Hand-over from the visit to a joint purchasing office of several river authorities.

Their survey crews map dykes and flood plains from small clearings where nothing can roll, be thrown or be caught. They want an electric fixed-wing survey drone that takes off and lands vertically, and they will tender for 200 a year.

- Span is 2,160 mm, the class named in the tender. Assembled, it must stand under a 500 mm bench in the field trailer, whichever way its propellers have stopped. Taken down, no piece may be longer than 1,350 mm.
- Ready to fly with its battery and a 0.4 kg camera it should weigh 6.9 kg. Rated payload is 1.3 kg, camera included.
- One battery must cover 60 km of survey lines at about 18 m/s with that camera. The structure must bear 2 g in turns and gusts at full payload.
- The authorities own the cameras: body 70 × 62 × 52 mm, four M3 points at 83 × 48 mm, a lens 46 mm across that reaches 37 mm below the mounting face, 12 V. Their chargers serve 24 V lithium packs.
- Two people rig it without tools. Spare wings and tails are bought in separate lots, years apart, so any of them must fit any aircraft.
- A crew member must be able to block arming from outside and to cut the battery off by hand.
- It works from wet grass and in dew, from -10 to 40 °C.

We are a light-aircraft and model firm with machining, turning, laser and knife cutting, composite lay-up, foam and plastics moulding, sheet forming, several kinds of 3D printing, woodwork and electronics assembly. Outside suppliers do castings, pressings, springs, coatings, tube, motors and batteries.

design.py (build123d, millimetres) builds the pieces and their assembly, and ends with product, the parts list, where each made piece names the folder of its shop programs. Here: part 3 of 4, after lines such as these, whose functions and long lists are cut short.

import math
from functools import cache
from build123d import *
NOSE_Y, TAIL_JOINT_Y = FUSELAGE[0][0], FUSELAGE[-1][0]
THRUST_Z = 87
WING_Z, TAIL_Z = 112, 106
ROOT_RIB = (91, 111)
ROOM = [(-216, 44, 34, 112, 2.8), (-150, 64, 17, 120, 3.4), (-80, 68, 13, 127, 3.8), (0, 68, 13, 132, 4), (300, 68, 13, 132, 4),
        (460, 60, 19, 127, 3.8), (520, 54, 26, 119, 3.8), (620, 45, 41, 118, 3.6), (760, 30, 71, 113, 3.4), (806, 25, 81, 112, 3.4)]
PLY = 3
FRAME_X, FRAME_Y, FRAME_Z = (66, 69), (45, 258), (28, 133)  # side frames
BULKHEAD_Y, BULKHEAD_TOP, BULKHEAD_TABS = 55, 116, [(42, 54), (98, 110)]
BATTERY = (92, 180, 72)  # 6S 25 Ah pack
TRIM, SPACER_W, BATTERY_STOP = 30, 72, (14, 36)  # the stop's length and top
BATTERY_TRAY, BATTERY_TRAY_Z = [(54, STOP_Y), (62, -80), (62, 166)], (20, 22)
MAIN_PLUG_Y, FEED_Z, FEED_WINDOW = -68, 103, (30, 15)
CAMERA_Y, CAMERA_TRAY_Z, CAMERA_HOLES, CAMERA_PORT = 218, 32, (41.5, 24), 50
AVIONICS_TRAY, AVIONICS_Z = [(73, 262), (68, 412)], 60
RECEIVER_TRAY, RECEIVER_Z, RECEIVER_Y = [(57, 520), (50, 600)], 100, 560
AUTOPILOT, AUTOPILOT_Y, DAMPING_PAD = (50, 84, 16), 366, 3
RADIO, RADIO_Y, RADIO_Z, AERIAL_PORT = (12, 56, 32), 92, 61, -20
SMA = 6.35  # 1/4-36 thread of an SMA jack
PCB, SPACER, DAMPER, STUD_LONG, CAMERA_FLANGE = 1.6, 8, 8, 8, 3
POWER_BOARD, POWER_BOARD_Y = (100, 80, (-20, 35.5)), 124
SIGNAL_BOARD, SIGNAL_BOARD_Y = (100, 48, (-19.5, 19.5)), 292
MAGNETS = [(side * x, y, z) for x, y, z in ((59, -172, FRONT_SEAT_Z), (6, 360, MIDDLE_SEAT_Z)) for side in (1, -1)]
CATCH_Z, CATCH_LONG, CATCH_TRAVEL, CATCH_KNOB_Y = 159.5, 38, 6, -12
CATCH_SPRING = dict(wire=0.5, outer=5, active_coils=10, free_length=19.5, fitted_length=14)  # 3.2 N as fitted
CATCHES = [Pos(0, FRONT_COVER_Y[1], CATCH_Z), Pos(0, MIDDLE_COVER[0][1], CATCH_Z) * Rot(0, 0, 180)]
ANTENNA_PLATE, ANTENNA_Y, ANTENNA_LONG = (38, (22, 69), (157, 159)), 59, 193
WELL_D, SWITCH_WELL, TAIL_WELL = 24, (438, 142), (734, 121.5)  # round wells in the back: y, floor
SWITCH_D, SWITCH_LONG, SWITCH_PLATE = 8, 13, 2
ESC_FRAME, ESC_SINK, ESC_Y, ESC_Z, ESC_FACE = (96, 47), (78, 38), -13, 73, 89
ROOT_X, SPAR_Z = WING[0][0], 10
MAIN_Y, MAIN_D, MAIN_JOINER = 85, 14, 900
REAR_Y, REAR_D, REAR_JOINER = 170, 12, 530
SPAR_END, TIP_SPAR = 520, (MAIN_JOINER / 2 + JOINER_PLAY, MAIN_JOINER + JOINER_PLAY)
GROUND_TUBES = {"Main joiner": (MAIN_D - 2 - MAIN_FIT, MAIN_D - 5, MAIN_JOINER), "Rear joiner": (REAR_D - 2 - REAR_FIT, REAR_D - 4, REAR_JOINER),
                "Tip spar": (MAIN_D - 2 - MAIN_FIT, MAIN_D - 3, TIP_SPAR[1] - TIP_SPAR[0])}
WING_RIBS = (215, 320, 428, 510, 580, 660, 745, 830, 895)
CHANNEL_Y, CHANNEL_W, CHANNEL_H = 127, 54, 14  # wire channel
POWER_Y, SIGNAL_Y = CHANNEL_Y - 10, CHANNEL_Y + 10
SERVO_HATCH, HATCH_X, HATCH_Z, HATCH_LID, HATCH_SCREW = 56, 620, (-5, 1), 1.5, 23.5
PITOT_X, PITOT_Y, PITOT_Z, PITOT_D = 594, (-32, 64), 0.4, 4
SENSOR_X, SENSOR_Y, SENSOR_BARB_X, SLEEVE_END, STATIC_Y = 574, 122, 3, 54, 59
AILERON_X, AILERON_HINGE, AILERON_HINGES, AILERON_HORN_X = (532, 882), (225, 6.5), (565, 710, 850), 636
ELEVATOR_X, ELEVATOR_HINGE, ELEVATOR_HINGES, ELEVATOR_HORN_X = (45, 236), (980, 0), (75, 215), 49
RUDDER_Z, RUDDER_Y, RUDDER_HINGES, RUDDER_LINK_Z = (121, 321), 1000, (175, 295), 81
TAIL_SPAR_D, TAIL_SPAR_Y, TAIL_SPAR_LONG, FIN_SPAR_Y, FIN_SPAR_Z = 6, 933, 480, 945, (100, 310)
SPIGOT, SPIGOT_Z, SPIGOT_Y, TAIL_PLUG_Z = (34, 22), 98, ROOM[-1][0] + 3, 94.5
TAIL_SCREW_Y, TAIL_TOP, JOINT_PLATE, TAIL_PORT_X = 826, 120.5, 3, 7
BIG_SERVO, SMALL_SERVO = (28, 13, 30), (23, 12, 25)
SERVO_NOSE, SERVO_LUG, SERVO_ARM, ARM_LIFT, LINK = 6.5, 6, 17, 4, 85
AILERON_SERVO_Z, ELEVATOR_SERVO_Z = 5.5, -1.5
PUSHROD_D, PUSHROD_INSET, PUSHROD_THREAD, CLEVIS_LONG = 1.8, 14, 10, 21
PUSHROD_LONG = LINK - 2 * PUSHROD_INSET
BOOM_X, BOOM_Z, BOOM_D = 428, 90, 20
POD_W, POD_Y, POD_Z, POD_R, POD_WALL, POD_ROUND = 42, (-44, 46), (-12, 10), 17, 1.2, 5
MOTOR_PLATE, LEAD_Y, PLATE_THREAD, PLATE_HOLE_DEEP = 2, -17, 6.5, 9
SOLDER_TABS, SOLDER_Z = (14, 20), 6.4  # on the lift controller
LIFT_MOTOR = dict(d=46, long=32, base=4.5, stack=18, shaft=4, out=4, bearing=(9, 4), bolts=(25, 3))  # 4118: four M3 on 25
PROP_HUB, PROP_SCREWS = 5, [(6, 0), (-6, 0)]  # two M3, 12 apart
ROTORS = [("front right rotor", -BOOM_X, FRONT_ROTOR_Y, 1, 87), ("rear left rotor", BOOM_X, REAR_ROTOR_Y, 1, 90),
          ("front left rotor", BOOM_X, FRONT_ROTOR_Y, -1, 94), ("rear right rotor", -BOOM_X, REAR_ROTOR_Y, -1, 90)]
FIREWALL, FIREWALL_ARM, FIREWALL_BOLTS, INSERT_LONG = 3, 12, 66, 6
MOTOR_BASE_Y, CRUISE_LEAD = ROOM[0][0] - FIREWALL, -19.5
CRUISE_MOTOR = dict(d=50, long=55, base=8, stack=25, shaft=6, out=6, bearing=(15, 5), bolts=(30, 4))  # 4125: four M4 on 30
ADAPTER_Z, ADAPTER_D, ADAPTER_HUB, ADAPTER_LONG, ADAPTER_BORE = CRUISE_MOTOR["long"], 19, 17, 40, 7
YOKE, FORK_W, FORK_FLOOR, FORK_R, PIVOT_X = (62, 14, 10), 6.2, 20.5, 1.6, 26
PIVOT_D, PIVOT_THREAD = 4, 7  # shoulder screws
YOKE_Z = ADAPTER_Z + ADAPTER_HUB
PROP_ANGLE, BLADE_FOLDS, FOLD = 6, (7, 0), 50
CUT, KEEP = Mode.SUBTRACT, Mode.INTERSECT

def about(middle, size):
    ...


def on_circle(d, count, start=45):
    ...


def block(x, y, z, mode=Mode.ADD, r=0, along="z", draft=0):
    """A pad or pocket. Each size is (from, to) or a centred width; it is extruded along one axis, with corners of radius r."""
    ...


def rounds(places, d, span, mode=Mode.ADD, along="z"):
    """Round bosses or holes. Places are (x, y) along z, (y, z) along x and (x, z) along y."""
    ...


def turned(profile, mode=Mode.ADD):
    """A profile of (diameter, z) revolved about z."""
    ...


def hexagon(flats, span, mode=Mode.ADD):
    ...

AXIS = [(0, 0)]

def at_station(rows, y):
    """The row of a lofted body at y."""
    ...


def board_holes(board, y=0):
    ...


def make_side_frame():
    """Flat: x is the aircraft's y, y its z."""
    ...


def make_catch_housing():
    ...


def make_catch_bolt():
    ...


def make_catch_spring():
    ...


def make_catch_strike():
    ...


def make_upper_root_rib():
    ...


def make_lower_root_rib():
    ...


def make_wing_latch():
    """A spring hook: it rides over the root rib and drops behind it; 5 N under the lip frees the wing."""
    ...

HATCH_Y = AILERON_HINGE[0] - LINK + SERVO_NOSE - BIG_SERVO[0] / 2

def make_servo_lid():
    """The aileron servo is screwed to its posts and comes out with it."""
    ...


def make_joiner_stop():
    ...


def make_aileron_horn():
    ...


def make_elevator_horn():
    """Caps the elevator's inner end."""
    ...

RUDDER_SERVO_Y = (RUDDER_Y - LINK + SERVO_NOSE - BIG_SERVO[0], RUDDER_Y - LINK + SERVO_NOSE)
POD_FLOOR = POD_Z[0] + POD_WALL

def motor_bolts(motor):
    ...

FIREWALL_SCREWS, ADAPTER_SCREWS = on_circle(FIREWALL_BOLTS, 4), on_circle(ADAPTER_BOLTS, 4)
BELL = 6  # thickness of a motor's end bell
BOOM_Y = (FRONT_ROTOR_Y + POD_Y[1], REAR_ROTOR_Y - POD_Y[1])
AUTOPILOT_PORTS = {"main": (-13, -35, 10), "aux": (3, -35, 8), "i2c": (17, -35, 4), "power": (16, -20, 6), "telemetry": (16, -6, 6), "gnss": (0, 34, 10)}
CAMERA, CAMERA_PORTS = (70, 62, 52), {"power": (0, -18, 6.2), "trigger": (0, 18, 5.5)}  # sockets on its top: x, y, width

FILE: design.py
def make_button_screw(d, long):
    """ISO 7380."""
    with BuildPart() as screw:
        turned([(0, -long), (0.77 * d, -long), (d, 0.12 * d - long), (d, 0), (1.9 * d, 0), (1.9 * d, 0.08 * d), (1.6 * d, 0.3 * d), (0.9 * d, 0.55 * d), (0, 0.55 * d)])
        hexagon(0.5 * d + 0.5, (0.2 * d, d), CUT)
    return screw.part


def make_tapping_screw(d, long):
    with BuildPart() as screw:
        turned([(0, -long), (0.2 * d, -long), (d, 0.8 * d - long), (d, 0), (1.9 * d, 0), (1.9 * d, 0.48 * d), (1.25 * d, 0.83 * d), (0, 0.83 * d)])
        block(d, 0.25 * d, (0.4 * d, d), CUT)
        block(0.25 * d, d, (0.4 * d, d), CUT)
    return screw.part


def make_thumb_screw(long, head):
    with BuildPart() as screw:
        turned([(0, -long), (3.2, -long), (4, 0.4 - long), (4, 0), (8, 0), (8, 2), (head, 2), (head, 6), (head - 2, 7), (0, 7)])
        rounds(on_circle(head + 1, 12), 2, (2, 7), CUT)
    return screw.part


def make_shoulder_screw():
    shoulder, long = PIVOT_D - 0.02, YOKE[1]
    with BuildPart() as screw:
        turned([(0, -long - PIVOT_THREAD), (2.3, -long - PIVOT_THREAD), (3, 0.4 - long - PIVOT_THREAD), (3, -long), (shoulder - 0.4, -long), (shoulder, 0.2 - long),
                (shoulder, 0), (7, 0), (7, 2.7), (6.4, 3), (0, 3)])
        hexagon(2.5, (1.2, 3), CUT)
    return screw.part


def make_nut(d, flats, high, collar=0.0):
    with BuildPart() as nut:
        hexagon(flats, (0, high))
        if collar:
            rounds(AXIS, flats - 0.4, (high, high + collar))
        rounds(AXIS, d, (0, high + collar), CUT)
    return nut.part


def make_insert(d):
    with BuildPart() as insert:
        turned([(d, -INSERT_LONG), (d + 1, -INSERT_LONG), (d + 1, 0), (d, 0)])
    return insert.part


def make_spring_pin():
    """ISO 8752, as it sits; 2.35 across when free."""
    with BuildPart() as pin:
        turned([(1.2, 0), (1.6, 0), (2, 0.4), (2, 7.6), (1.6, 8), (1.2, 8)])
        block((0, 2), 0.2, (0, 8), CUT)
    return pin.part


def make_cylinder(d, long, edge=0.2):
    """Dowel pins and disc magnets."""
    with BuildPart() as pin:
        rounds(AXIS, d, (0, long))
        chamfer(pin.edges().filter_by(GeomType.CIRCLE), edge)
    return pin.part


# Places

SIDES = (1, -1)  # left, right
ON_WING, ON_TAIL = Pos(0, 0, WING_Z), Pos(0, 0, TAIL_Z)
DOWN, AFT, FORWARD = Rot(180, 0, 0), Rot(-90, 0, 0), Rot(90, 0, 0)
BOOMS = [Pos(side * BOOM_X, 0, BOOM_Z) for side in SIDES]
HATCHES = [ON_WING * Pos(side * HATCH_X, HATCH_Y, 0) * Rot(0, 0, 90 - 90 * side) for side in SIDES]
MOUNTS = [Pos(x, y, BOOM_Z) * Rot(0, 0, 180 * (y > 0)) for _, x, y, _, _ in ROTORS]
MOTORS = [mount * Pos(0, 0, POD_Z[1] + MOTOR_PLATE) for mount in MOUNTS]
BELLS = [motor * Rot(0, 0, rotor[4]) for motor, rotor in zip(MOTORS, ROTORS)]
HUBS = [bell * Pos(0, 0, LIFT_MOTOR["long"]) for bell in BELLS]
NOSE = Pos(0, MOTOR_BASE_Y, THRUST_Z) * FORWARD
SHAFT = NOSE * Rot(0, 0, PROP_ANGLE)
PIVOTS = [SHAFT * Rot(0, 0, turn) * Pos(PIVOT_X, 0, YOKE_Z + YOKE[2] / 2) for turn in (0, 180)]
FLANK = Location(Plane((-ESC_FACE, ESC_Y, ESC_Z), x_dir=(0, 1, 0), z_dir=(-1, 0, 0)))
RADIO_X = FRAME_X[0] - RADIO[0] / 2
POWER_BOARD_Z, SIGNAL_BOARD_Z = BATTERY_TRAY_Z[1] + SPACER, AVIONICS_Z + PLY + SPACER
AUTOPILOT_Z, CAMERA_Z = AVIONICS_Z + PLY + DAMPING_PAD, CAMERA_TRAY_Z + PLY + DAMPER
# x, y, underside and top of the tray
BOARD_POSTS = [*((x, y, *BATTERY_TRAY_Z) for x, y in board_holes(POWER_BOARD, POWER_BOARD_Y)),
               *((x, y, AVIONICS_Z, AVIONICS_Z + PLY) for x, y in board_holes(SIGNAL_BOARD, SIGNAL_BOARD_Y))]
HINGES = [*(ON_WING * Pos(side * x, *AILERON_HINGE) for side in SIDES for x in AILERON_HINGES),
          *(ON_TAIL * Pos(side * x, *ELEVATOR_HINGE) for side in SIDES for x in ELEVATOR_HINGES),
          *(Pos(0, RUDDER_Y, z) * Rot(0, 90, 0) for z in RUDDER_HINGES)]
# Each linkage: origin in the servo arm's hub, z along the output shaft, x along the arm
SERVOS = [*(ON_WING * Pos(side * AILERON_HORN_X, AILERON_HINGE[0] - LINK, AILERON_SERVO_Z) * Rot(0, 90 * side, 0) for side in SIDES),
          *(ON_TAIL * Pos(side * ELEVATOR_HORN_X, ELEVATOR_HINGE[0] - LINK, ELEVATOR_SERVO_Z) * Rot(0, 90 * side, 0) for side in SIDES),
          Pos(0, RUDDER_Y - LINK, RUDDER_LINK_Z) * Rot(0, 180, 0)]
ARM_SIDES = (*SIDES, *SIDES, 1)
RODS = [servo * Pos(side * SERVO_ARM, 0, 0) for servo, side in zip(SERVOS, ARM_SIDES)]
ROD_ENDS = [rod * end for rod in RODS for end in (Location(), Pos(0, LINK, 0) * Rot(0, 0, 180))]


def outboard(side):
    """Turns a piece's x toward that wing tip."""
    return Rot(0, 90 - 90 * side, 0)


def on_spar(x, y):
    return ON_WING * Pos(x, y, SPAR_Z)


def point(place, x=0.0, y=0.0, z=0.0):
    return [round(v, 3) for v in (place * Pos(x, y, z)).position]


def way(place, x=0.0, y=0.0, z=0.0):
    return [round(v, 6) for v in (place * Pos(x, y, z)).position - place.position]


def copies(name, *numbers):
    return [f"{name}-{k}" for k in numbers or (1,)]


def batch(name, k, size):
    """The copies that belong to the k-th of several like units."""
    return copies(name, *range(size * (k - 1) + 1, size * k + 1))


def each(k, *names):
    return [f"{name}-{k}" for name in names]


# Joints

UP, BELOW, LEFT, RIGHT, FRONT, BEHIND = [0, 0, 1], [0, 0, -1], [1, 0, 0], [-1, 0, 0], [0, -1, 0], [0, 1, 0]
HANDS = [(1, 1, "Left"), (2, -1, "Right")]
# name, copies, hinges, servo, throw, stall torque in N m, degrees a second
SURFACES = [("left aileron", ["Left aileron-1", "Aileron horn-1"], (1, 2, 3), ("Servo", 1), 20, 0.34, 430),
            ("right aileron", ["Right aileron-1", "Aileron horn-2"], (4, 5, 6), ("Servo", 2), 20, 0.34, 430),
            ("left elevator", each(1, "Elevator", "Elevator horn"), (7, 8), ("Elevator servo", 1), 20, 0.22, 500),
            ("right elevator", each(2, "Elevator", "Elevator horn"), (9, 10), ("Elevator servo", 2), 20, 0.22, 500),
            ("rudder", each(1, "Rudder", "Rudder post", "Tiller", "Tiller screw"), (11, 12), ("Servo", 3), 25, 0.34, 430)]
# Covers are lifted off by hand, not guided; wings, booms, tail and rear cover also come off, but count with the airframe
COVERS = [("front cover", "Front cover-1", (5, 6)), ("middle cover", "Middle cover-1", (7, 8))]


def mechanism():
    bodies, joints, loops, drives, stops, springs = {"airframe": ["Left shell-1"]}, [], [], [], [], []

    def hinge(name, parts, place, axis, on="airframe", **more):
        bodies[name] = parts
        joints.append({"name": name, "type": "hinge", "on": on, "moves": name, "at": point(place), "axis": way(place, *axis), **more})

    for k, ((name, _, _, hand, _), hub) in enumerate(zip(ROTORS, HUBS), 1):
        propeller = f"Anticlockwise propeller-{k}" if hand > 0 else f"Clockwise propeller-{k - 2}"
        hinge(name, [*each(k, "Lift motor bell", "Lift motor ring"), propeller, *batch("Propeller screw", k, 2)], hub, UP)
        drives.append({"joint": name, "by": each(k, "Lift motor stator", "Lift motor ring"), "rated": 0.55, "peak": 0.87, "speed": 10560 * 6})
    hinge("cruise propeller", [*each(1, "Cruise motor bell", "Cruise motor ring", "Prop adapter", "Drive pin", "Yoke", "Yoke nut", "Spinner", "Spinner screw"),
                               *batch("Adapter screw", 1, 4), *copies("Blade screw", 1, 2), *copies("Blade nut", 1, 2)], SHAFT * Pos(0, 0, CRUISE_MOTOR["long"]), UP)
    drives.append({"joint": "cruise propeller", "by": each(1, "Cruise motor stator", "Cruise motor ring"), "rated": 1.1, "peak": 1.8, "speed": 9600 * 6})
    for k, (pivot, folded) in enumerate(zip(PIVOTS, BLADE_FOLDS), 1):
        hinge(f"blade fold {k}", [f"Folding blade-{k}"], pivot, BEHIND, "cruise propeller", range=[-folded, FOLD - folded], holds_by="load")
        stops += [{"joint": f"blade fold {k}", "at": angle - folded, "between": [f"Folding blade-{k}", "Yoke-1"]} for angle in (0, FOLD)]
    for k, ((name, parts, hinges, (servo, n), throw, torque, speed), rod) in enumerate(zip(SURFACES, RODS), 1):
        hinge(name, [*parts, *copies("Hinge tongue", *hinges)], HINGES[hinges[0] - 1], LEFT, range=[-throw, throw])
        hinge(f"{name} servo", [f"{servo} arm-{n}"], SERVOS[k - 1], UP)
        hinge(f"{name} pushrod", [f"Pushrod-{k}", *batch("Pushrod lock nut", k, 2), *batch("Clevis", k, 2)], rod, UP, f"{name} servo")
        loops.append({"between": [f"{name} pushrod", name], "at": point(rod, y=LINK), "axis": way(rod, z=1)})
        drives.append({"joint": name, "by": each(n, f"{servo} case", f"{servo} arm"), "rated": torque / 2, "peak": torque, "speed": round(0.9 * speed)})
    for k, ((name, cover, magnets), place) in enumerate(zip(COVERS, CATCHES), 1):
        catch, seat = f"{name} catch", 2 - CATCH_LONG
        bodies[name] = [cover, *each(k, "Catch housing", "Catch spring"), *copies("Magnet", *magnets)]
        bodies[catch] = each(k, "Catch bolt", "Catch knob")
        joints.append({"name": name, "type": "slide", "on": "airframe", "moves": name, "at": point(place), "axis": UP, "range": [0, 40],
                       "comes_out": True, "after": {catch: CATCH_TRAVEL}, "holds_by": each(k, "Catch bolt", "Catch strike")})
        joints.append({"name": catch, "type": "slide", "on": name, "moves": catch, "at": point(place, 0, CATCH_KNOB_Y, -5), "axis": way(place, y=-1), "range": [0, CATCH_TRAVEL]})
        stops += [{"joint": catch, "at": end, "between": each(k, "Catch knob", "Catch housing")} for end in (0, CATCH_TRAVEL)]
        springs.append({"copy": f"Catch spring-{k}", "from": [name, point(place, 0, seat, -5)], "to": [catch, point(place, 0, seat + CATCH_SPRING["fitted_length"], -5)]})
    return {"bodies": bodies, "joints": joints, "loops": loops, "drives": drives, "stops": stops, "springs": springs}


def joins():
    shells = each(1, "Left shell", "Right shell")
    in_both = [*each(1, "Battery tray", "Avionics tray", "Receiver tray", "Nose mount", "Tail seat", "Belly skin", "Antenna plate", "Switch plate"), *copies("Catch strike", 1, 2)]
    glued = {shells[0]: [shells[1], *in_both, *copies("Magnet", 1, 3)],
             shells[1]: [*in_both, *copies("Magnet", 2, 4), "Controller frame-1"],
             "Rear cover-1": ["Cover clip-1"],
             "Main cross tube-1": ["Balance buckle-1"],
             # Autopilot, receiver and radio sit on double-sided tape and peel off
             "Damping pad-1": each(1, "Avionics tray", "Autopilot"),
             "Receiver tray-1": ["Satellite receiver-1"],
             "Radio-1": ["Side frame-1"],
             "Pitot sleeve-1": each(1, "Left wing", "Pitot"),
             "Airspeed sensor-1": ["Left wing-1"],
             "Tail seat-1": ["Tail socket-1"],
             "Tail spine-1": each(1, "Tail spar", "Fin spar", "Fin", "Left tailplane", "Right tailplane"),
             "Fin-1": copies("Hinge fork", *SURFACES[4][2])}
    other = [["Fin-1", "Fin spar-1", "overmould"], ["Drive pin-1", "Prop adapter-1", "press"], ["Cruise controller-1", "Controller frame-1", "snap"],
             ["Cover clip-1", "Receiver tray-1", "snap"], ["Battery spacer-1", "Battery tray-1", "snap"],
             # The knurled inserts are melted in
             ["Insert-9", "Tail spine-1", "press"], *([insert, f"{hand} hard point-1", "press"] for k, _, hand in HANDS for insert in batch("Insert", k, 4)),
             *([insert, "Nose mount-1", "press"] for insert in batch("Firewall insert", 1, 4))]
    for k, (_, cover, magnets) in enumerate(COVERS, 1):
        glued[cover] = [f"Catch housing-{k}", *copies("Magnet", *magnets)]
        glued[f"Catch bolt-{k}"] = [f"Catch knob-{k}"]
        other += [[f"Battery strap-{k}", held, "tie"] for held in each(1, "Battery", "Battery tray")]  # closed by hook and loop
    for _, parts, hinges, *_ in SURFACES:
        glued[parts[0]] = [parts[1], *copies("Hinge tongue", *hinges)]
    for k, _, hand in HANDS:
        spars = each(k, "Main spar", "Rear spar")
        glued[f"{hand} shell-1"] += each(k, "Side frame", "Upper root rib", "Lower root rib")
        glued[f"Side frame-{k}"] = each(1, "Bulkhead", "Camera tray", "Main cross tube", "Rear cross tube")
        glued[f"{hand} wing-1"] = [*spars, f"Tip spar-{k}", *each(1, f"{hand} hard point", f"{hand} root plate", f"{hand} wing skin"), *copies("Hinge fork", *SURFACES[k - 1][2])]
        glued[f"{hand} root plate-1"] = spars
        glued[f"{hand} wing skin-1"], glued[f"{hand} tail skin-1"] = [*spars, f"Tip spar-{k}"], ["Tail spar-1"]
        glued[f"{hand} hard point-1"] = [*spars, f"Boom socket-{k}"]
        glued[f"Tip spar-{k}"], glued[f"Joiner stop-{k}"] = spars[:1], spars[1:]
        glued[f"Hatch frame-{k}"] = [f"{hand} wing skin-1"]
        glued[f"Boom plug-{k}"] = [f"{hand} pylon-1"]
        glued[f"{hand} tailplane-1"] = ["Tail spar-1", f"{hand} tail skin-1", f"Elevator servo case-{k}", *copies("Hinge fork", *SURFACES[k + 1][2])]
        other += [[*each(k, "Wing latch", "Upper root rib"), "snap"], [f"{hand} pylon-1", f"Boom-{k}", "clamp"]]
    for k, rotor in enumerate(ROTORS, 1):
        glued[f"Lift controller-{k}"] = [f"Motor mount-{k}"]  # with heat-conducting adhesive
        other += [[half, f"Boom-{1 if rotor[1] > 0 else 2}", "clamp"] for half in each(k, "Motor mount", "Boom cap")]
        other.append([*each(k, "Clocking pin", "Motor mount"), "press"])
    return [*([a, b, "glue"] for a, others in glued.items() for b in others), *other]


# Order of assembly

def put(parts, source=None, travel=40, **more):
    step = {"put": [parts] if isinstance(parts, str) else parts, **more}
    return {**step, "from": source, "travel": travel} if source else step


def unit(name, steps, source, travel):
    """Built aside, then fitted."""
    return [{"group": name, "steps": steps}, put(f"@{name}", source, travel)]


def motor_parts(kind, k):
    return [*each(k, *(f"{kind} motor {part}" for part in ("base", "stator", "ring", "bell"))), *batch(f"{kind} motor bearing", k, 2)]


def tray_steps(tray, board, k):
    return [put(tray), put(batch("Board spacer", k, 4), UP), put(batch("Tray nut", k, 4), BELOW), put(board, UP), put(batch("Board screw", k, 4), UP)]


def fuselage_steps():
    """Cross tubes here, and spars in the wings, are glued with both joiners pushed through them and held at their pitch."""
    return [
        put("Left shell-1"), put("Side frame-1", RIGHT, 90), put(each(1, "Main cross tube", "Rear cross tube"), RIGHT, 130),
        *unit("battery tray", tray_steps("Battery tray-1", "Power board-1", 1), RIGHT, 200),
        put("Bulkhead-1", RIGHT, 200), put("Balance buckle-1", RIGHT, 130),
        *unit("camera tray", [put("Camera tray-1"), put(batch("Camera damper", 1, 4), UP), put(batch("Tray nut", 3, 4), BELOW)], RIGHT, 200),
        *unit("avionics", [*tray_steps("Avionics tray-1", "Signal board-1", 2), put("Damping pad-1", UP), put("Autopilot-1", UP)], RIGHT, 200),
        put("Receiver tray-1", RIGHT, 90),
        *unit("cruise motor", [put("Nose mount-1"), put(batch("Firewall insert", 1, 4), BEHIND), put("Firewall-1", BEHIND), put(batch("Firewall screw", 1, 4), BEHIND),
                               put(motor_parts("Cruise", 1), FRONT, 80), put(batch("Cruise motor screw", 1, 4), BEHIND)], RIGHT, 90),
        *unit("tail seat", [put("Tail seat-1"), put("Tail socket-1", FRONT)], RIGHT, 90),
        put("Radio-1", RIGHT, 200), put("Side frame-2", RIGHT, 90), put("Right shell-1", RIGHT, 130),
        put(batch("Magnet", 1, len(MAGNETS)), UP, 60), put("Belly skin-1", BELOW),
        *unit("cruise controller", [put("Controller frame-1"), put("Cruise controller-1", LEFT)], RIGHT, 50),
        *unit("antenna plate", [put("Antenna plate-1"), put("Antenna jack-1", BELOW), put("Antenna nut-1", UP)], UP, 40),
        *unit("safety switch", [put("Switch plate-1"), put("Safety switch-1", UP), put("Switch nut-1", BELOW)], UP, 40),
        put("Satellite receiver-1", UP, 60),
        *(step for k, side, _ in HANDS for step in unit(f"root rib {k}", [put(f"Lower root rib-{k}"), put(f"Wing socket-{k}", UP), put(f"Upper root rib-{k}", UP),
                                                                         put(batch("Rib screw", k, 3), UP)], [side, 0, 0], 40))]


def hinge_steps(k):
    """Hinges, then the surface on them."""
    _, parts, hinges, *_ = SURFACES[k - 1]
    return [*(put(each(n, "Hinge fork", "Hinge tongue"), BEHIND, 90) for n in hinges), put(parts[0], BEHIND, 90)]


def pushrod_steps(k):
    ends = [put(f"{name}-{n}", source) for n, source in ((2 * k - 1, FRONT), (2 * k, BEHIND)) for name in ("Pushrod lock nut", "Clevis")]
    return unit(f"pushrod {k}", [put(f"Pushrod-{k}"), *ends], way(SERVOS[k - 1], ARM_SIDES[k - 1]), 40)


def tail_steps():
    steps = [put("Tail spine-1"), put("Insert-9", UP), put("Servo case-3", BELOW, 50), put(copies("Servo screw", 1, 2), BELOW),
             put("Rudder post-1", UP, 50), put("Tiller-1", BELOW), put("Tiller screw-1", BELOW), put("Tail spar-1", LEFT, 280)]
    for k, side, hand in HANDS:
        steps += [put(f"{hand} tailplane-1", [side, 0, 0], 250), put(f"{hand} tail skin-1", BELOW), put(each(k, "Elevator servo case", "Elevator servo arm"), BELOW),
                  *hinge_steps(k + 2)[:-1], *unit(f"elevator {k}", [put(f"Elevator-{k}"), put(f"Elevator horn-{k}", [-side, 0, 0])], BEHIND, 90), *pushrod_steps(k + 2)]
    return [*steps, put("Tail plug-1", FRONT), put(batch("Plug screw", 3, 2), FRONT), *unit("fin", [put("Fin spar-1"), put("Fin-1", UP, 220)], UP, 240),
            put("Fin screw-1", LEFT), put("Fin screw-2", RIGHT), *hinge_steps(5), put("Tail cone-1", BELOW),
            put(copies("Cone screw", 1, 2), BELOW), put("Servo arm-3", BELOW), *pushrod_steps(5)]


def boom_steps(k, side, hand):
    steps = [put(f"Boom-{k}"), put(f"{hand} pylon-1", BEHIND, 400), put(f"Boom plug-{k}", UP), put(batch("Pinch screw", k, 2), LEFT), put(batch("Pinch nut", k, 2), RIGHT)]
    for n, (_, x, y, _, _) in enumerate(ROTORS, 1):
        if x * side > 0:
            steps += [*unit(f"motor mount {n}", [put(f"Motor mount-{n}"), put(f"Clocking pin-{n}", UP)], BELOW, 40),
                      put(f"Boom cap-{n}", UP), put(batch("Clamp screw", n, 4), UP), put(f"Lift controller-{n}", UP),
                      *unit(f"lift motor {n}", [put(f"Motor plate-{n}"), put(motor_parts("Lift", n), UP), put(batch("Lift motor screw", n, 4), BELOW)], UP, 40),
                      put(batch("Plate screw", n, 4), UP)]
    return steps


def wing_steps(k, side, hand):
    out, inward = [side, 0, 0], [-side, 0, 0]
    spars = [put(f"{hand} hard point-1"), put(batch("Insert", k, 4), BELOW), put(f"Boom socket-{k}", BELOW), put(each(k, "Main spar", "Rear spar"), inward, 140),
             put(f"Tip spar-{k}", out, 90), put(f"Joiner stop-{k}", inward, 190)]
    root = [put(f"{hand} root plate-1"), put(f"Wing plug-{k}", out), put(batch("Plug screw", k, 2), out)]
    pitot = [*unit("pitot", [put("Pitot sleeve-1"), put("Pitot-1", BEHIND, 100)], BELOW, 40), put("Airspeed sensor-1", BELOW)]
    hatch = [put(f"Servo lid-{k}"), put(each(k, "Servo case", "Servo arm"), UP), put(batch("Servo screw", k + 1, 2), out)]
    return [put(f"{hand} wing-1"), *unit(f"spars {k}", spars, BELOW, 50), *unit(f"root plate {k}", root, inward, 40),
            put(f"Wing latch-{k}", UP), put(batch("Latch screw", k, 2), UP), *(pitot if side > 0 else []), put(f"{hand} wing skin-1", BELOW), put(f"Hatch frame-{k}", BELOW),
            *unit(f"servo hatch {k}", hatch, BELOW, 40), put(batch("Hatch screw", k, 4), BELOW), *hinge_steps(k), put(f"Aileron horn-{k}", BELOW), *pushrod_steps(k)]


def cover_steps(k):
    """The strike rides in on the bolt, so that it is glued where the bolt finds it."""
    _, cover, magnets = COVERS[k - 1]
    mouth = way(CATCHES[k - 1], y=1)
    catch = [put(f"Catch housing-{k}"), put(f"Catch spring-{k}", mouth), put(f"Catch bolt-{k}", mouth), put(f"Catch knob-{k}", UP)]
    return [put(cover), put(copies("Magnet", *magnets), BELOW), *unit(f"catch {k}", catch, UP, 40), put(f"Catch strike-{k}", mouth)]


def order():
    steps = [*fuselage_steps(), *unit("tail", tail_steps(), BEHIND, 60), put("Tail thumb screw-1", UP), put(each(1, "Main joiner", "Rear joiner"), LEFT, 600)]
    for k, side, hand in HANDS:
        steps += [*unit(f"wing {k}", wing_steps(k, side, hand), [side, 0, 0], 380), *unit(f"boom {k}", boom_steps(k, side, hand), BELOW, 80), put(batch("Boom thumb screw", k, 4), BELOW)]
    # The straps lie open in the tray's slots before the battery goes in, and are closed over it
    return [*steps, put("Camera-1", UP, 170), put(batch("Camera screw", 1, 4), UP, 130),
            put("Battery-1", path=[[0, -TRIM + 2, 3], [0, 0, 14], [0, -49, 16], [0, 0, 120]]), put("Battery spacer-1", UP, 140), put(copies("Battery strap", 1, 2), in_place="threaded"),
            *unit("rear cover", [put("Rear cover-1"), put("Cover clip-1", BELOW)], UP, 60),
            *unit("front cover", cover_steps(1), UP, 60), *unit("middle cover", cover_steps(2), UP, 60), put("Antenna-1", UP),
            *unit("adapter", [put("Prop adapter-1"), put("Drive pin-1", FRONT)], FRONT, 40),
            put(batch("Adapter screw", 1, 4), FRONT), put("Yoke-1", FRONT), put("Yoke nut-1", FRONT),
            *(step for k, pivot in enumerate(PIVOTS, 1) for step in (put(f"Folding blade-{k}", way(pivot, 1)), put(f"Blade screw-{k}", way(pivot, y=1)), put(f"Blade nut-{k}", way(pivot, y=-1)))),
            put("Spinner-1", FRONT), put("Spinner screw-1", FRONT),
            put([*copies("Anticlockwise propeller", 1, 2), *copies("Clockwise propeller", 1, 2)], UP), put(batch("Propeller screw", 1, 8), UP)]


# Wiring

SERVO_RAIL, SERVO_FEED, SENSOR_BUS = ["+6V", "GND"], ["+6V", "+6V", "GND", "GND"], ["+5V", "SCL", "SDA"]
# Sockets of the two boards: series and nets from pin 1
POWER_PLUGS = {"J5": ("XH", SERVO_FEED), "J6": ("PH", ["+12V", "GND"]), "J7": ("GH", ["+5V", "+5V", "CURRENT", "VOLTAGE", "GND", "GND"])}
SIGNAL_PLUGS = {"J1": ("PH", [*SERVO_RAIL, "AIL_L", "M3", "M2", "GND", *SENSOR_BUS]), "J2": ("PH", [*SERVO_RAIL, "AIL_R", "M1", "M4", "GND"]),
                "J3": ("PH", [*SERVO_RAIL, "ELE_R", *SERVO_RAIL, "RUD", *SERVO_RAIL, "ELE_L"]), "J4": ("PH", ["M5", "GND"]), "J5": ("XH", SERVO_FEED),
                "J6": ("GH", ["M1", "M2", "M3", "M4", "M5", "SAFETY", "SAFE_LAMP", "BUZZER", "+3V3", "GND"]),
                "J7": ("GH", ["AIL_R", "AIL_L", "ELE_R", "RUD", "ELE_L", "TRIGGER", "FEEDBACK", "GND"]), "J8": ("GH", [*SENSOR_BUS, "GND"]),
                "J9": ("GH", ["TRIGGER", "FEEDBACK", "GND"]), "J10": ("PH", ["+3V3", "SAFETY", "SAFE_ANODE", "SAFE_LAMP"])}
# Amperes at the drives' rated torque, from the pack and in the phases; a rotor takes 15 A from the pack in still hover
# Silicone wire bears, without end: AWG14 29 A, AWG10 51 A, AWG6 91 A
ROTOR_AMPS, ROTOR_PHASE_AMPS, CRUISE_AMPS, CRUISE_PHASE_AMPS, AVIONICS_AMPS, SERVO_AMPS = 20, 25, 42, 46, 2, 0.3
PACK_AMPS = len(ROTORS) * ROTOR_AMPS + AVIONICS_AMPS
COLOURS = {"GND": "black", "+3V3": "orange", "+5V": "red", "+6V": "red", "+12V": "yellow", "BAT": "red", "VBUS": "red", "U": "red", "V": "black", "W": "blue",
           "SCL": "green", "SDA": "blue"}
PHASES = ["U", "V", "W"]


def end(on, by, at, out, row=None, pitch=None):
    return {"on": on, "by": by, "at": at, "out": out, "row": row or LEFT, **({"pitch": pitch} if pitch else {})}


def socket(board, reference):
    return {"board": f"{board} board-1", "ref": reference}


def port(name):
    x, y, pins = AUTOPILOT_PORTS[name]
    return end("Autopilot-1", f"JST GH {pins}", [x, AUTOPILOT_Y + y, AUTOPILOT_Z + AUTOPILOT[2]], UP)


def tape(on, at, along):
    return {"by": "tape", "on": on, "at": at, "along": along}


def strands(nets, a, b, size="AWG28", amps=0.05, pins=None):
    """A wire for each net, from pin 1 of end b onward; pins are those at end a, if they differ."""
    return [[net, f"{a}.{pin}", f"{b}.{k}", f"{size} {COLOURS.get(net, 'white')}", amps if net in COLOURS and net not in SENSOR_BUS[1:] else 0.01]
            for k, (net, pin) in enumerate(zip(nets, pins or range(1, len(nets) + 1)), 1) if net]


def lead(name, after, a, b, via, nets, size="AWG28", amps=0.05, cover=None, holds=None):
    """A harness with two ends."""
    run = ["a", *via, "b"]
    return {"name": name, "after": after, "ends": {"a": a, "b": b}, "holds": holds or {}, "runs": [{"via": run, "cover": cover} if cover else run],
            "wires": strands(nets, "a", "b", size, amps)}

def power_wiring():
    """The pack's plug pair lies on top of it, straight under the front cover."""
    esc_x, (esc_front, esc_rear) = 26.5 - ESC_FACE, about(ESC_Y, ESC_SINK[0])
    pair = {"by": "AS150", "at": [0, MAIN_PLUG_Y, FEED_Z], "row": LEFT}
    return [
        lead("Battery lead", "Battery strap-2", end("Battery-1", "lead", [0, BULKHEAD_Y - BATTERY[1], 60], FRONT, pitch=12),
             {**pair, "out": FRONT, "mates": "Main feed.a"}, [145, [0, -165, 82]], ["BAT", "GND"], "AWG6 silicone", PACK_AMPS),
        lead("Main feed", "Bulkhead-1", {**pair, "out": BEHIND, "mates": "Battery lead.b", "fitted_in_place": True}, socket("Power", "J1"),
             [105, "window", 95, [0, 88, 85]], ["BAT", "GND"], "AWG6 silicone", PACK_AMPS,
             holds={"window": tape("Bulkhead-1", [0, BULKHEAD_Y + PLY / 2, FEED_Z - 3.5], BEHIND)}),
        lead("Cruise feed", "@cruise controller", end("Cruise controller-1", "lead", [esc_x, esc_rear, ESC_Z - 5], BEHIND, BELOW, 6), socket("Power", "J2"),
             [100, [-52, BULKHEAD_Y, ESC_Z - 3], [-38, 84, 84]], ["VBUS", "GND"], "AWG10 silicone", CRUISE_AMPS),
        lead("Cruise phases", "@cruise controller", end("Cruise motor base-1", "lead", point(NOSE, y=CRUISE_LEAD), BEHIND, pitch=5.5),
             {**end("Cruise controller-1", "bullet", [esc_x, esc_front, ESC_Z], FRONT, UP, 8), "mm2": 6, "amps": 80},  # 5.5 mm solder bullets
             [110, [-22, -192, 62], [-50, -165, 68], "wall", 77], PHASES, "AWG10 silicone", CRUISE_PHASE_AMPS, holds={"wall": tape("Right shell-1", [-58.7, -140, ESC_Z], BEHIND)}),
        *(lead(f"{hand} wing feed", f"@root rib {k}", wing_socket_end(k, side, POWER_Y, 7), socket("Power", f"J{k + 2}"),
               [105, [side * 62, POWER_Y, 120], [side * 42, POWER_Y, 95]], ["VBUS", "GND"], "AWG10 silicone", 2 * ROTOR_AMPS) for k, side, hand in HANDS)]


def wing_socket_end(k, side, y, pitch):
    return end(f"Wing socket-{k}", "solder", point(on_spar(side * (ROOT_RIB[1] - 14), y)), [-side, 0, 0], BEHIND, pitch)


def side_loom(k, side, hand):
    """Taped to a side frame, clear of the camera."""
    inside = side * (FRAME_X[0] - 3)
    ends = {"wing": wing_socket_end(k, side, SIGNAL_Y, 1.25), "fan": socket("Signal", f"J{k}")}
    holds = {"front": tape(f"Side frame-{k}", [inside, 176, 98], BEHIND), "rear": tape(f"Side frame-{k}", [inside, FRAME_Y[1] - 4, 98], BEHIND)}
    runs = [["wing", 85, [side * 62, 142, 118], [side * 58, 155, 102], "front"], {"via": ["front", 80, "rear"], "cover": "braid"}, ["rear", 65, [side * 40, 274, 100], "fan"]]
    wires = strands(SIGNAL_PLUGS[f"J{k}"][1], "wing", "fan", "AWG26", SERVO_AMPS)
    if side > 0:
        ends.update(supply=socket("Power", "J7"), power=port("power"), link=port("telemetry"),
                    radio=end("Radio-1", "JST GH 6", [RADIO_X, RADIO_Y + RADIO[1] / 2, RADIO_Z], BEHIND, UP))
        ends["link"]["keyed"] = "blue sleeve"
        runs += [["supply", 90, [36, 156, 75], [54, 160, 94], "front"], ["radio", 75, [59, 145, 70], [61, 158, 92], "front"],
                 ["rear", 125, [52, 300, 104], [26, 340, 104], "power"], ["rear", 140, [56, 305, 104], [28, 355, 104], "link"]]
        wires += [*strands(POWER_PLUGS["J7"][1], "supply", "power", "AWG26", 0.6), *strands(["+5V", "TX>RX", "RX>TX", "CTS>RTS", "RTS>CTS", "GND"], "link", "radio", amps=0.5)]
    else:
        ends.update(supply=socket("Power", "J5"), rail=socket("Signal", "J5"), throttle=socket("Signal", "J4"),
                    cruise=end("Cruise controller-1", "lead", [27.5 - ESC_FACE, ESC_Y + ESC_SINK[0] / 2, ESC_Z + 10], BEHIND, UP, 1.3))
        holds["bay"] = tape("Side frame-2", [inside - 1, POWER_BOARD_Y - 20, 82], BEHIND)
        runs += [["supply", 90, [-36, 156, 75], [-54, 160, 94], "front"], ["cruise", 85, [-55, BULKHEAD_Y, 85], "bay", 80, "front"],
                 ["rear", 80, [-45, 268, 104], [-20, 274, 100], "rail"], ["rear", 60, [-50, 284, 98], "throttle"]]
        wires += [*strands(SERVO_FEED, "supply", "rail", "AWG22", 2.5 * SERVO_AMPS), *strands(SIGNAL_PLUGS["J4"][1], "cruise", "throttle", "AWG26")]
    return {"name": f"{hand} loom", "after": f"@root rib {k}", "ends": ends, "holds": holds, "runs": runs, "wires": wires}


def avionics_wiring():
    def camera(name, plug):
        x, y, _ = CAMERA_PORTS[name]
        return end("Camera-1", plug, [x, CAMERA_Y + y, CAMERA_Z + CAMERA[2]], UP)

    floor = {f"floor{k}": tape("Left shell-1", [10, y, round(at_station(ROOM, y)[2] + 3)], [0, 1, 0.2]) for k, y in enumerate((498, 635, 718), 1)}
    tray = tape("Avionics tray-1", [43, AUTOPILOT_Y + 3, AVIONICS_Z + PLY + 2.5], BEHIND)
    aerial = {"jack": end("Antenna jack-1", "lead", [0, ANTENNA_Y, ANTENNA_PLATE[2][0] - 8], BELOW),
              "radio": end("Radio-1", "SMA", [RADIO_X, RADIO_Y + AERIAL_PORT, RADIO_Z + RADIO[2] / 2 + 5], UP)}
    return [
        *(lead(f"Autopilot {name} lead", "@avionics", socket("Signal", reference), port(name), [50, [AUTOPILOT_PORTS[name][0], 320, 98]], SIGNAL_PLUGS[reference][1])
          for name, reference in (("main", "J6"), ("aux", "J7"), ("i2c", "J8"))),
        lead("Receiver lead", "Satellite receiver-1", end("Satellite receiver-1", "lead", [15, RECEIVER_Y - 20, RECEIVER_Z + PLY + 4], [0.6, -0.8, 0], [0.8, 0.6, 0], 1), port("gnss"),
             [50, "roof", 125], ["+5V", "RX>TX", "TX>RX", "SCL", "SDA", *[None] * 4, "GND"], amps=0.1, cover="braid",
             holds={"roof": tape("Left shell-1", [20, 498, round(at_station(ROOM, 498)[3] - 3)], FRONT)}),
        lead("Safety switch lead", "@safety switch", end("Safety switch-1", "lead", [0, SWITCH_WELL[0], SWITCH_WELL[1] + SWITCH_PLATE - SWITCH_LONG], BELOW, pitch=1.3),
             socket("Signal", "J10"), [36, "roof", 145], SIGNAL_PLUGS["J10"][1], "AWG26", cover="twisted",
             holds={"roof": tape("Right shell-1", [-12, 414.5, round(at_station(ROOM, 414.5)[3] - 2)], FRONT)}),
        lead("Tail loom", "@tail seat", {**socket("Signal", "J3"), "keyed": "yellow sleeve"}, end("Tail socket-1", "solder", [0, SPIGOT_Y - 10, TAIL_PLUG_Z], FRONT, pitch=2),
             [98, [41, 312, 94], [43, 340, 72], "tray", 149, [35, 425, 62], "floor1", 138.5, "floor2", 85, "floor3", 90], SIGNAL_PLUGS["J3"][1], "AWG26", SERVO_AMPS, "braid", {"tray": tray, **floor}),
        lead("Camera supply", "Camera screw-4", socket("Power", "J6"), camera("power", "JST PH 2"), [105, [0, 168, 85], [0, 190, 110]], POWER_PLUGS["J6"][1], "AWG24", 0.5, "twisted"),
        lead("Camera trigger", "Camera screw-4", socket("Signal", "J9"), camera("trigger", "JST GH 3"), [80, [2, 256, 116]], SIGNAL_PLUGS["J9"][1], cover="twisted"),
        {"name": "Aerial lead", "after": "@antenna plate", "ends": aerial, "runs": [["jack", 105, [8, 62, 124], [45, 70, 116], "radio"]],
         "cables": [{"kind": "coax RG178", "d": 1.8, "from": "jack", "to": "radio"}]}]


def wing_wiring(k, side, hand):
    out, inward, nets, laid = [side, 0, 0], [-side, 0, 0], SIGNAL_PLUGS[f"J{k}"][1], "Airspeed sensor-1" if side > 0 else "Wing latch-2"

    def at(x, y, z=SPAR_Z):
        return point(ON_WING, side * x, y, z)

    def plug(y, pitch):
        return end(f"Wing plug-{k}", "solder", at(ROOT_RIB[1] + 12, y), out, BEHIND, pitch)

    def boom(y, pitch):
        return end(f"Boom socket-{k}", "solder", at(BOOM_X - 5, y), inward, BEHIND, pitch)

    roof, ribs = SPAR_Z + CHANNEL_H / 2 - 2, dict(zip(("root", "inner", None, "outer"), WING_RIBS))
    # The aileron servo's plug lies over the hatch, with slack to be drawn out through it
    joint = {"by": "Dupont 3", "at": at(HATCH_X - 8, HATCH_Y + 18, 17), "row": BEHIND}
    servo_nets = ["GND", "+6V", nets[2]]  # JR servo plug: plus in the middle, so that it does no harm when turned round
    ends = {"plug": plug(SIGNAL_Y, 1.25), "boom": boom(POWER_Y + 8, 2), "servo": {**joint, "out": inward, "mates": f"{hand} aileron servo lead.b"}}
    holds = {name: tape(f"{hand} wing-1", at(x, SIGNAL_Y, roof), out) for name, x in ribs.items() if name}
    holds["rib"] = tape(f"{hand} hard point-1", at(BOOM_X, SIGNAL_Y + 3, roof - 1), out)
    runs = [{"via": ["plug", 91, "root", 105, "inner"], "cover": "braid"}, ["inner", 103, "boom"],
            ["inner", 108, "rib", 83, "outer", 125, at(535, 165), at(550, 170), at(565, 145), at(WING_RIBS[4], SIGNAL_Y + 4), "servo"]]
    wires = [*strands(servo_nets, "plug", "servo", "AWG26", SERVO_AMPS, pins=(2, 1, 3)), *strands(nets[3:6], "plug", "boom", "AWG26", pins=(4, 5, 6))]
    if side > 0:
        ends["sensor"] = end("Airspeed sensor-1", "lead", at(SENSOR_X - 8.5, SENSOR_Y, SPAR_Z - 3.5), inward, BEHIND, 1.2)
        runs.append({"via": ["outer", 65, "sensor"], "cover": "twisted"})
        wires += strands([*SENSOR_BUS, "GND"], "plug", "sensor", pins=(7, 8, 9, 6))
    return [lead(f"{hand} wing power", laid, plug(POWER_Y, 7), boom(POWER_Y - 4, 7), [90, "root", 105, "inner", 101], ["VBUS", "GND"], "AWG10 silicone", 2 * ROTOR_AMPS,
                 holds={name: tape(f"{hand} wing-1", at(ribs[name], POWER_Y - 2, SPAR_Z + 1.5), out) for name in ("root", "inner")}),
            {"name": f"{hand} wing signals", "after": laid, "ends": ends, "holds": holds, "runs": runs, "wires": wires},
            lead(f"{hand} aileron servo lead", f"Servo case-{k}", end(f"Servo case-{k}", "lead", at(HATCH_X - 14, HATCH_Y, AILERON_SERVO_Z + BIG_SERVO[1] / 2), UP, BEHIND, 1.2),
                 {**joint, "out": out, "mates": f"{hand} wing signals.servo"}, [75, at(HATCH_X + 8, HATCH_Y - 3, 20), at(HATCH_X + 26, HATCH_Y + 8, 19)], servo_nets, "AWG26", SERVO_AMPS)]


def rotor_wiring(n):
    (name, x, y, _, _), mount, controller = ROTORS[n - 1], MOUNTS[n - 1], f"Lift controller-{n}"
    z, stem = POD_FLOOR + SOLDER_Z, Pos(x, POWER_Y, BOOM_Z) * Rot(0, 0, 180 * (y > 0)) * Pos(0, -8, 0)
    plug = end(f"Boom plug-{1 if x > 0 else 2}", "lead", point(stem), way(stem, y=-1))
    tabs = end(controller, "solder", point(mount, 0, SOLDER_TABS[1], z), way(mount, y=1))
    plug["pins"] = {str(k): point(stem, across, 0, up) for k, (across, up) in enumerate(((2.2, -2), (-2.2, -2), (3, 3), (-3, 3)), 1)}
    tabs["pins"] = {str(k): point(mount, across, SOLDER_TABS[1], z) for k, across in enumerate((2.2, -2.2, 5.2, -5.2), 1)}
    feed = lead(f"{name.capitalize()} feed", controller, plug, tabs, [abs(y - POWER_Y) - 46, "neck", 22], ["VBUS", "GND"], "AWG14 silicone", ROTOR_AMPS, "braid",
                {"neck": {"by": "glue", "on": f"Motor mount-{n}", "at": point(mount, 0, POD_Y[1] - 4, z), "along": way(mount, y=-1)}})
    feed["wires"] += strands([None, None, f"M{n}", "GND"], "a", "b", "AWG26")
    return [feed, lead(f"{name.capitalize()} phases", controller, end(f"Lift motor base-{n}", "lead", point(MOTORS[n - 1], y=LEAD_Y), BELOW, pitch=3.8),
                       end(controller, "solder", point(mount, 0, SOLDER_TABS[0], z), way(mount, y=-1), pitch=4),
                       [85, *(point(mount, *bend) for bend in ((12, -6, -2), (10, -32, -2), (-10, -32, -1), (-9, -19, 1)))], PHASES, "AWG14 silicone", ROTOR_PHASE_AMPS)]


def tail_wiring():
    """Servo, its signal, where its lead comes out, and its place on the plug."""
    nose = ELEVATOR_HINGE[0] - LINK + SERVO_NOSE - SMALL_SERVO[0]
    foot = ELEVATOR_HORN_X - ARM_LIFT - SMALL_SERVO[2] + 3
    servos = [("Rudder", "Servo case-3", "RUD", [0, RUDDER_SERVO_Y[0], TAIL_Z + 3], 0),
              *((f"{hand} elevator", f"Elevator servo case-{k}", f"ELE_{hand[0]}", point(ON_TAIL, side * foot, nose, ELEVATOR_SERVO_Z), side * TAIL_PORT_X) for k, side, hand in HANDS)]
    return [lead(f"{name} servo lead", servo, end(servo, "lead", at, FRONT, pitch=1.2), {**end("Tail plug-1", "JST GH 3", [x, SPIGOT_Y + 7, TAIL_PLUG_Z], BEHIND), "keyed": "marked sleeve"},
                 [110 if x else 120, [x, TAIL_JOINT_Y + 12, SPIGOT_Z]], [*SERVO_RAIL, net], "AWG26", SERVO_AMPS) for name, servo, net, at, x in servos]


def air_hoses():
    """Total and static pressure, from the pitot to the sensor."""
    return [{"name": f"{name} hose", "after": "Airspeed sensor-1", "runs": [["probe", long, "sensor"]], "cables": [{"kind": "silicone hose 4x2", "d": 4, "from": "probe", "to": "sensor"}],
             "ends": {"probe": end("Pitot-1", "fitting", point(ON_WING, *barb, PITOT_Z), out, UP),
                      "sensor": end("Airspeed sensor-1", "fitting", point(ON_WING, SENSOR_X + side * SENSOR_BARB_X, SENSOR_Y - 13, PITOT_Z), FRONT)}}
            for name, barb, out, side, long in (("Pitot", (PITOT_X, PITOT_Y[1]), BEHIND, 1, 50), ("Static", (PITOT_X - 6, STATIC_Y), RIGHT, -1, 61))]


# Rails
#   VBUS 22.8 V, fused pack through an AS150 pair and ten shunts: 15 A in cruise, 62 A in hover, 82 A with all rotors at rated torque,
#   137 A for the ten seconds of a transition; the autopilot reads the shunts and limits the throttles to the 150 A of plug and fuse
#   Each behind a 2 A fuse: +6V 3 A, 4 A peak, converter U2: servos (1.5 A, 3.6 A if all stall), buzzer and lamp
#   +12V 3 A, U3: camera.  +5V 3 A, U4, set to 5.2 V for the loss in its leads: autopilot, and from it radio, receiver and airspeed sensor
# Consumers
#   Four lift motors: 50 A controller in each mount; wing feed, wing power, rotor feed and phases; throttles M1 to M4 by the side looms and wing signals
#   Cruise motor: 120 A controller in the right flank; cruise feed and phases; throttle M5 by the right loom
#   Aileron servos: autopilot's aux outputs, by the side looms and wing signals.  Elevator and rudder servos: by the tail loom and servo leads
#   Airspeed sensor: I2C by the left loom.  Satellite receiver and compass: receiver lead.  Pack current and voltage: left loom
#   Stop: the lit safety switch on the back and the radio's kill switch hold all five throttles off; pulling the AS150 under the front cover cuts every rail
# The motors have no brakes or encoders: their controllers sense back EMF, and each servo has its own potentiometer
def harnesses():
    return [*power_wiring(), *(side_loom(*hand) for hand in HANDS), *avionics_wiring(), *(harness for hand in HANDS for harness in wing_wiring(*hand)),
            *(harness for n in range(1, len(ROTORS) + 1) for harness in rotor_wiring(n)), *tail_wiring(), *air_hoses()]


# Parts list

WHITE, GREY, BLACK, CARBON = "#f4f6f8 plastic", "#a9b4c2 plastic", "black plastic", "#24262a plastic"


def made(name, material, finish, **more):
    return {name: {"folder": name.lower().replace(" ", "_"), "material": material, "finish": finish, **more}}


def bought(name, what, finish=None, grams=None, **more):
    return {name: {"bought": what, **({"finish": finish, "grams": grams} if finish else {}), **more}}


def thread(d, pitch, start, end, male=False):
    return {"male": male, "d": d, "pitch": pitch, "from": list(start), "to": list(end)}


def tapped(places, d, pitch, z):
    return [thread(d, pitch, (x, y, z[0]), (x, y, z[1])) for x, y in places]


def carbon(name, d, bore, long, more=""):
    return bought(name, f"carbon fibre tube {d:g} x {bore:g} x {long:g}{more}", CARBON, round(math.pi / 4 * (d * d - bore * bore) * long * 1.5e-3))


def pieces():
    foam = [*(f"{hand} {part}" for _, _, hand in HANDS for part in ("shell", "wing", "wing skin", "aileron", "tailplane", "tail skin")),
            "Front cover", "Middle cover", "Rear cover", "Elevator", "Fin", "Rudder"]
    lift, cruise = "brushless outrunner motor 4118, 440 rpm/V, 24 V 950 W", "brushless outrunner motor 4125, 400 rpm/V, 24 V 1900 W"
    big, small = "metal gear servo 17 g, 6 V, 0.34 N m", "metal gear servo 12 g, 6 V, 0.22 N m"
    hinge, sma = "nylon point hinge 3 x 32 with steel pin", 25.4 / 36
    spar, cross = SPAR_END - ROOT_RIB[1], 2 * ROOT_RIB[1]
    entries = [
        *(made(name, "foam", WHITE) for name in foam),
        *(made(name, "PA12", GREY) for name in ("Upper root rib", "Lower root rib", "Left root plate", "Right root plate", "Tail seat", "Elevator horn")),
        *(made(name, "PA12", WHITE) for name in ("Catch housing", "Catch bolt", "Catch strike", "Pitot sleeve", "Aileron horn", "Tail spine", "Tail cone", "Tiller",
                                                "Hatch frame", "Servo lid", "Cover clip")),
        *(made(name, "PA12", BLACK) for name in ("Nose mount", "Controller frame", "Battery spacer", "Left hard point", "Right hard point", "Left pylon", "Right pylon")),
        made("Rudder post", "PA12", "dark grey plastic"), made("Wing latch", "PA12", "light grey plastic"),
        *(made(name, "plywood", "plywood") for name in ("Side frame", "Bulkhead", "Camera tray", "Avionics tray", "Receiver tray")),
        made("Belly skin", "PVC", WHITE), made("Battery tray", "PC", BLACK), *(made(name, "ABS", "light grey plastic") for name in ("Antenna plate", "Switch plate")),
        made("Damping pad", "foam", BLACK), made("Joiner stop", "beech", "beech"), made("Balance buckle", "aluminium 5052-H32", "aluminium"),
        made("Catch spring", "stainless steel 304", "stainless steel"),
        made("Pushrod", "stainless steel 304", "stainless steel",
             threads=[thread(2, 0.4, (0, 0, z), (0, 0, z + PUSHROD_THREAD), True) for z in (0, PUSHROD_LONG - PUSHROD_THREAD)]),
        *(made(name, "aluminium 6061-T6", "black anodised") for name in ("Motor mount", "Boom cap", "Motor plate", "Firewall", "Yoke")),
        made("Prop adapter", "aluminium 7075-T6", "black anodised"), made("Spinner", "aluminium 6061-T6", "aluminium"),
        made("Power board", "FR4", "green plastic"), made("Signal board", "FR4", "green plastic"),
        carbon("Boom", BOOM_D, BOOM_D - 2, BOOM_Y[1] - BOOM_Y[0], ", with a sealed lead slot and two dowel holes cut in one jig"),
        carbon("Main cross tube", MAIN_D, MAIN_D - 2, cross), carbon("Rear cross tube", REAR_D, REAR_D - 2, cross),
        carbon("Main spar", MAIN_D, MAIN_D - 2, spar), carbon("Rear spar", REAR_D, REAR_D - 2, spar),
        *(carbon(name, *sizes, ", outside ground to h9") for name, sizes in GROUND_TUBES.items()),
        carbon("Tail spar", TAIL_SPAR_D, TAIL_SPAR_D - 2, TAIL_SPAR_LONG), bought("Fin spar", f"carbon fibre rod {TAIL_SPAR_D} x {FIN_SPAR_Z[1] - FIN_SPAR_Z[0]}", CARBON, 9),
        bought("Lift motor base", lift, BLACK, 20, threads=tapped(motor_bolts(LIFT_MOTOR), 3, 0.5, (0, LIFT_MOTOR["base"]))),
        bought("Lift motor stator", lift, "copper", 92), bought("Lift motor ring", lift, "blackened steel", 41), bought("Lift motor bearing", lift, "steel", 1),
        bought("Lift motor bell", lift, "aluminium", 22, threads=tapped(PROP_SCREWS, 3, 0.5, (LIFT_MOTOR["long"], LIFT_MOTOR["long"] - BELL))),
        bought("Cruise motor base", cruise, BLACK, 38, threads=tapped(motor_bolts(CRUISE_MOTOR), 4, 0.7, (0, CRUISE_MOTOR["base"]))),
        bought("Cruise motor stator", cruise, "copper", 135), bought("Cruise motor ring", cruise, "blackened steel", 86),
        bought("Cruise motor bearing", cruise, "steel", 4),
        bought("Cruise motor bell", cruise, BLACK, 40, threads=tapped(ADAPTER_SCREWS, 3, 0.5, (ADAPTER_Z, ADAPTER_Z - BELL))),
        bought("Anticlockwise propeller", "carbon propeller 15 x 5.5 inch CCW", "#414b58 plastic", 28),
        bought("Clockwise propeller", "carbon propeller 15 x 5.5 inch CW", "#414b58 plastic", 28),
        bought("Folding blade", "carbon folding propeller blade 16 x 12 inch, 6 mm root, 4 mm eye", CARBON, 15),
        bought("Lift controller", "brushless speed controller 6S 50 A, conformally coated", "#20302a plastic", 35),
        bought("Cruise controller", "brushless speed controller 6S 120 A with heat sink", BLACK, 85),
        bought("Servo case", big, BLACK, 16), bought("Servo arm", big, WHITE, 1), bought("Elevator servo case", small, BLACK, 11), bought("Elevator servo arm", small, WHITE, 1),
        bought("Clevis", "nylon snap clevis M2", WHITE, 0.4, material="PA6", flexible=True, threads=[thread(2, 0.4, (0, CLEVIS_LONG, 0), (0, 12, 0))]),
        bought("Hinge fork", hinge, WHITE, 0.2, material="PA6"), bought("Hinge tongue", hinge, WHITE, 0.1, material="PA6"),
        bought("Wing socket", "wing connector 9+2 contacts, 60 A, socket", BLACK, 8), bought("Wing plug", "wing connector 9+2 contacts, 60 A, plug", BLACK, 8),
        bought("Boom socket", "connector 4+2 contacts, 60 A, angled socket", "yellow plastic", 6), bought("Boom plug", "connector 4+2 contacts, 60 A, moulded plug with leads", "yellow plastic", 6),
        bought("Tail socket", "connector 9 contacts, 3 A, socket", BLACK, 2), bought("Tail plug", "connector 9 contacts, 3 A, plug", BLACK, 2),
        bought("Battery", "lithium polymer battery pack 6S HV 22.8 V 25 Ah 10C with protection board, thermistor and 150 A fuse", "#3a4250 plastic", 2700),
        bought("Battery strap", "hook and loop strap 20 x 400", "black fabric", 7, material="fabric"),
        bought("Safety switch", "sealed push button 8 mm, momentary, 24 V 0.5 A, with red LED and leads", "stainless steel", 4,
               threads=[thread(SWITCH_D, 0.75, (0, 0, 0), (0, 0, -SWITCH_LONG), True)]),
        bought("Switch nut", "panel nut M8 x 0.75", "brass", 0.6, threads=tapped(AXIS, SWITCH_D, 0.75, (0, 2))),
        bought("Autopilot", "autopilot with gyros, accelerometers and barometer, 5 V 2.5 W", "dark grey plastic", 50),
        bought("Satellite receiver", "GNSS receiver with compass, 5 V 0.5 W", BLACK, 32),
        bought("Radio", "telemetry and control radio 900 MHz, 5 V 2.5 W", "aluminium", 35),
        bought("Camera", "mapping camera 24 MP with 35 mm lens, 12 V 6 W", BLACK, 400),
        bought("Camera damper", "rubber vibration mount 8 x 8, M3 male-female", "black rubber", 1.5,
               threads=[thread(3, 0.5, (0, 0, 0), (0, 0, -STUD_LONG), True), *tapped(AXIS, 3, 0.5, (DAMPER, DAMPER / 2))]),
        bought("Board spacer", "aluminium hexagon spacer M3 x 8, male-female", "aluminium", 0.6,
               threads=[thread(3, 0.5, (0, 0, 0), (0, 0, -STUD_LONG), True), *tapped(AXIS, 3, 0.5, (SPACER, 2))]),
        bought("Antenna", "rod antenna 900 MHz, SMA", BLACK, 20, threads=tapped(AXIS, SMA, sma, (0, 6))),
        bought("Antenna jack", "SMA bulkhead jack", "brass", 3, threads=[thread(SMA, sma, (0, 0, 0), (0, 0, 9), True)]),
        bought("Antenna nut", "SMA nut 1/4-36", "brass", 0.4, threads=tapped(AXIS, SMA, sma, (0, 2))),
        bought("Pitot", "pitot tube 4 x 96", "aluminium", 4), bought("Airspeed sensor", "differential pressure sensor, I2C, 5 V", BLACK, 4),
        bought("Boom thumb screw", "knurled thumb screw M4 x 10, aluminium, with locking patch", BLACK, 2, threads=[thread(4, 0.7, (0, 0, 0), (0, 0, -10), True)]),
        bought("Tail thumb screw", "knurled thumb screw M4 x 16, steel, with plastic head and locking patch", WHITE, 2.5, threads=[thread(4, 0.7, (0, 0, 0), (0, 0, -16), True)]),
        # Every machine screw that has no lock nut is set with threadlocker
        *(bought(name, "ISO7380 M3x6") for name in ("Board screw", "Camera screw", "Lift motor screw", "Plate screw")),
        bought("Propeller screw", "ISO7380 M3x10"), bought("Firewall screw", "ISO7380 M3x8"), bought("Adapter screw", "ISO4762 M3x8"), bought("Spinner screw", "ISO4762 M3x20"),
        *(bought(name, "TAPPING 2.2x6.5") for name in ("Plug screw", "Latch screw", "Servo screw", "Tiller screw", "Hatch screw")), bought("Cone screw", "TAPPING 2.2x9.5"),
        bought("Blade screw", f"shoulder screw {PIVOT_D} x {YOKE[1]}, M3, class 12.9", "blackened steel", 2.5,
               threads=[thread(3, 0.5, (0, 0, -YOKE[1]), (0, 0, -YOKE[1] - PIVOT_THREAD), True)]),
        *(bought(name, "ISO10511 M3") for name in ("Blade nut", "Pinch nut", "Tray nut")),
        *(bought(name, "ISO4762 M3x16") for name in ("Clamp screw", "Pinch screw")), bought("Cruise motor screw", "ISO7380 M4x10"), bought("Rib screw", "TAPPING 2.9x19"),
        bought("Yoke nut", "ISO7040 M8"), bought("Insert", "INSERT M4x6"), bought("Firewall insert", "INSERT M3x6"), bought("Magnet", "MAGNET 8x3"),
        bought("Fin screw", "TAPPING 2.2x13"), bought("Clocking pin", "ISO2338 3x4"),
        bought("Pushrod lock nut", "ISO4032 M2"), bought("Drive pin", "slotted spring pin 2 x 8, ISO 8752", "steel", 0.1), bought("Catch knob", "ISO2338 3x12")]
    return {name: piece for entry in entries for name, piece in entry.items()}


def show():
    def rotors(turns):
        return {name: 360 * turns * hand for name, _, _, hand, _ in ROTORS}

    def controls(roll, pitch, yaw):
        return {"left aileron": roll, "right aileron": -roll, "left elevator": pitch, "right elevator": pitch, "rudder": yaw}

    moves = [rotors(3), {**rotors(5), "cruise propeller": 720}, {"cruise propeller": 1800, **controls(20, 20, 25)},
             {"cruise propeller": 2880, **controls(-20, -20, -25)}, {**rotors(8), "cruise propeller": 3240, **controls(0, 0, 0)}]
    return [{"move": move, "seconds": 1.3, "steady": True} for move in moves]


if __name__ == "__main__":
    side_frame, upper_rib, lower_rib, latch, lid = make_side_frame(), make_upper_root_rib(), make_lower_root_rib(), make_wing_latch(), make_servo_lid()
    housing, bolt, spring, strike = make_catch_housing(), make_catch_bolt(), make_catch_spring(), make_catch_strike()
    joiner_stop, aileron_horn, elevator_horn = make_joiner_stop(), make_aileron_horn(), make_elevator_horn()
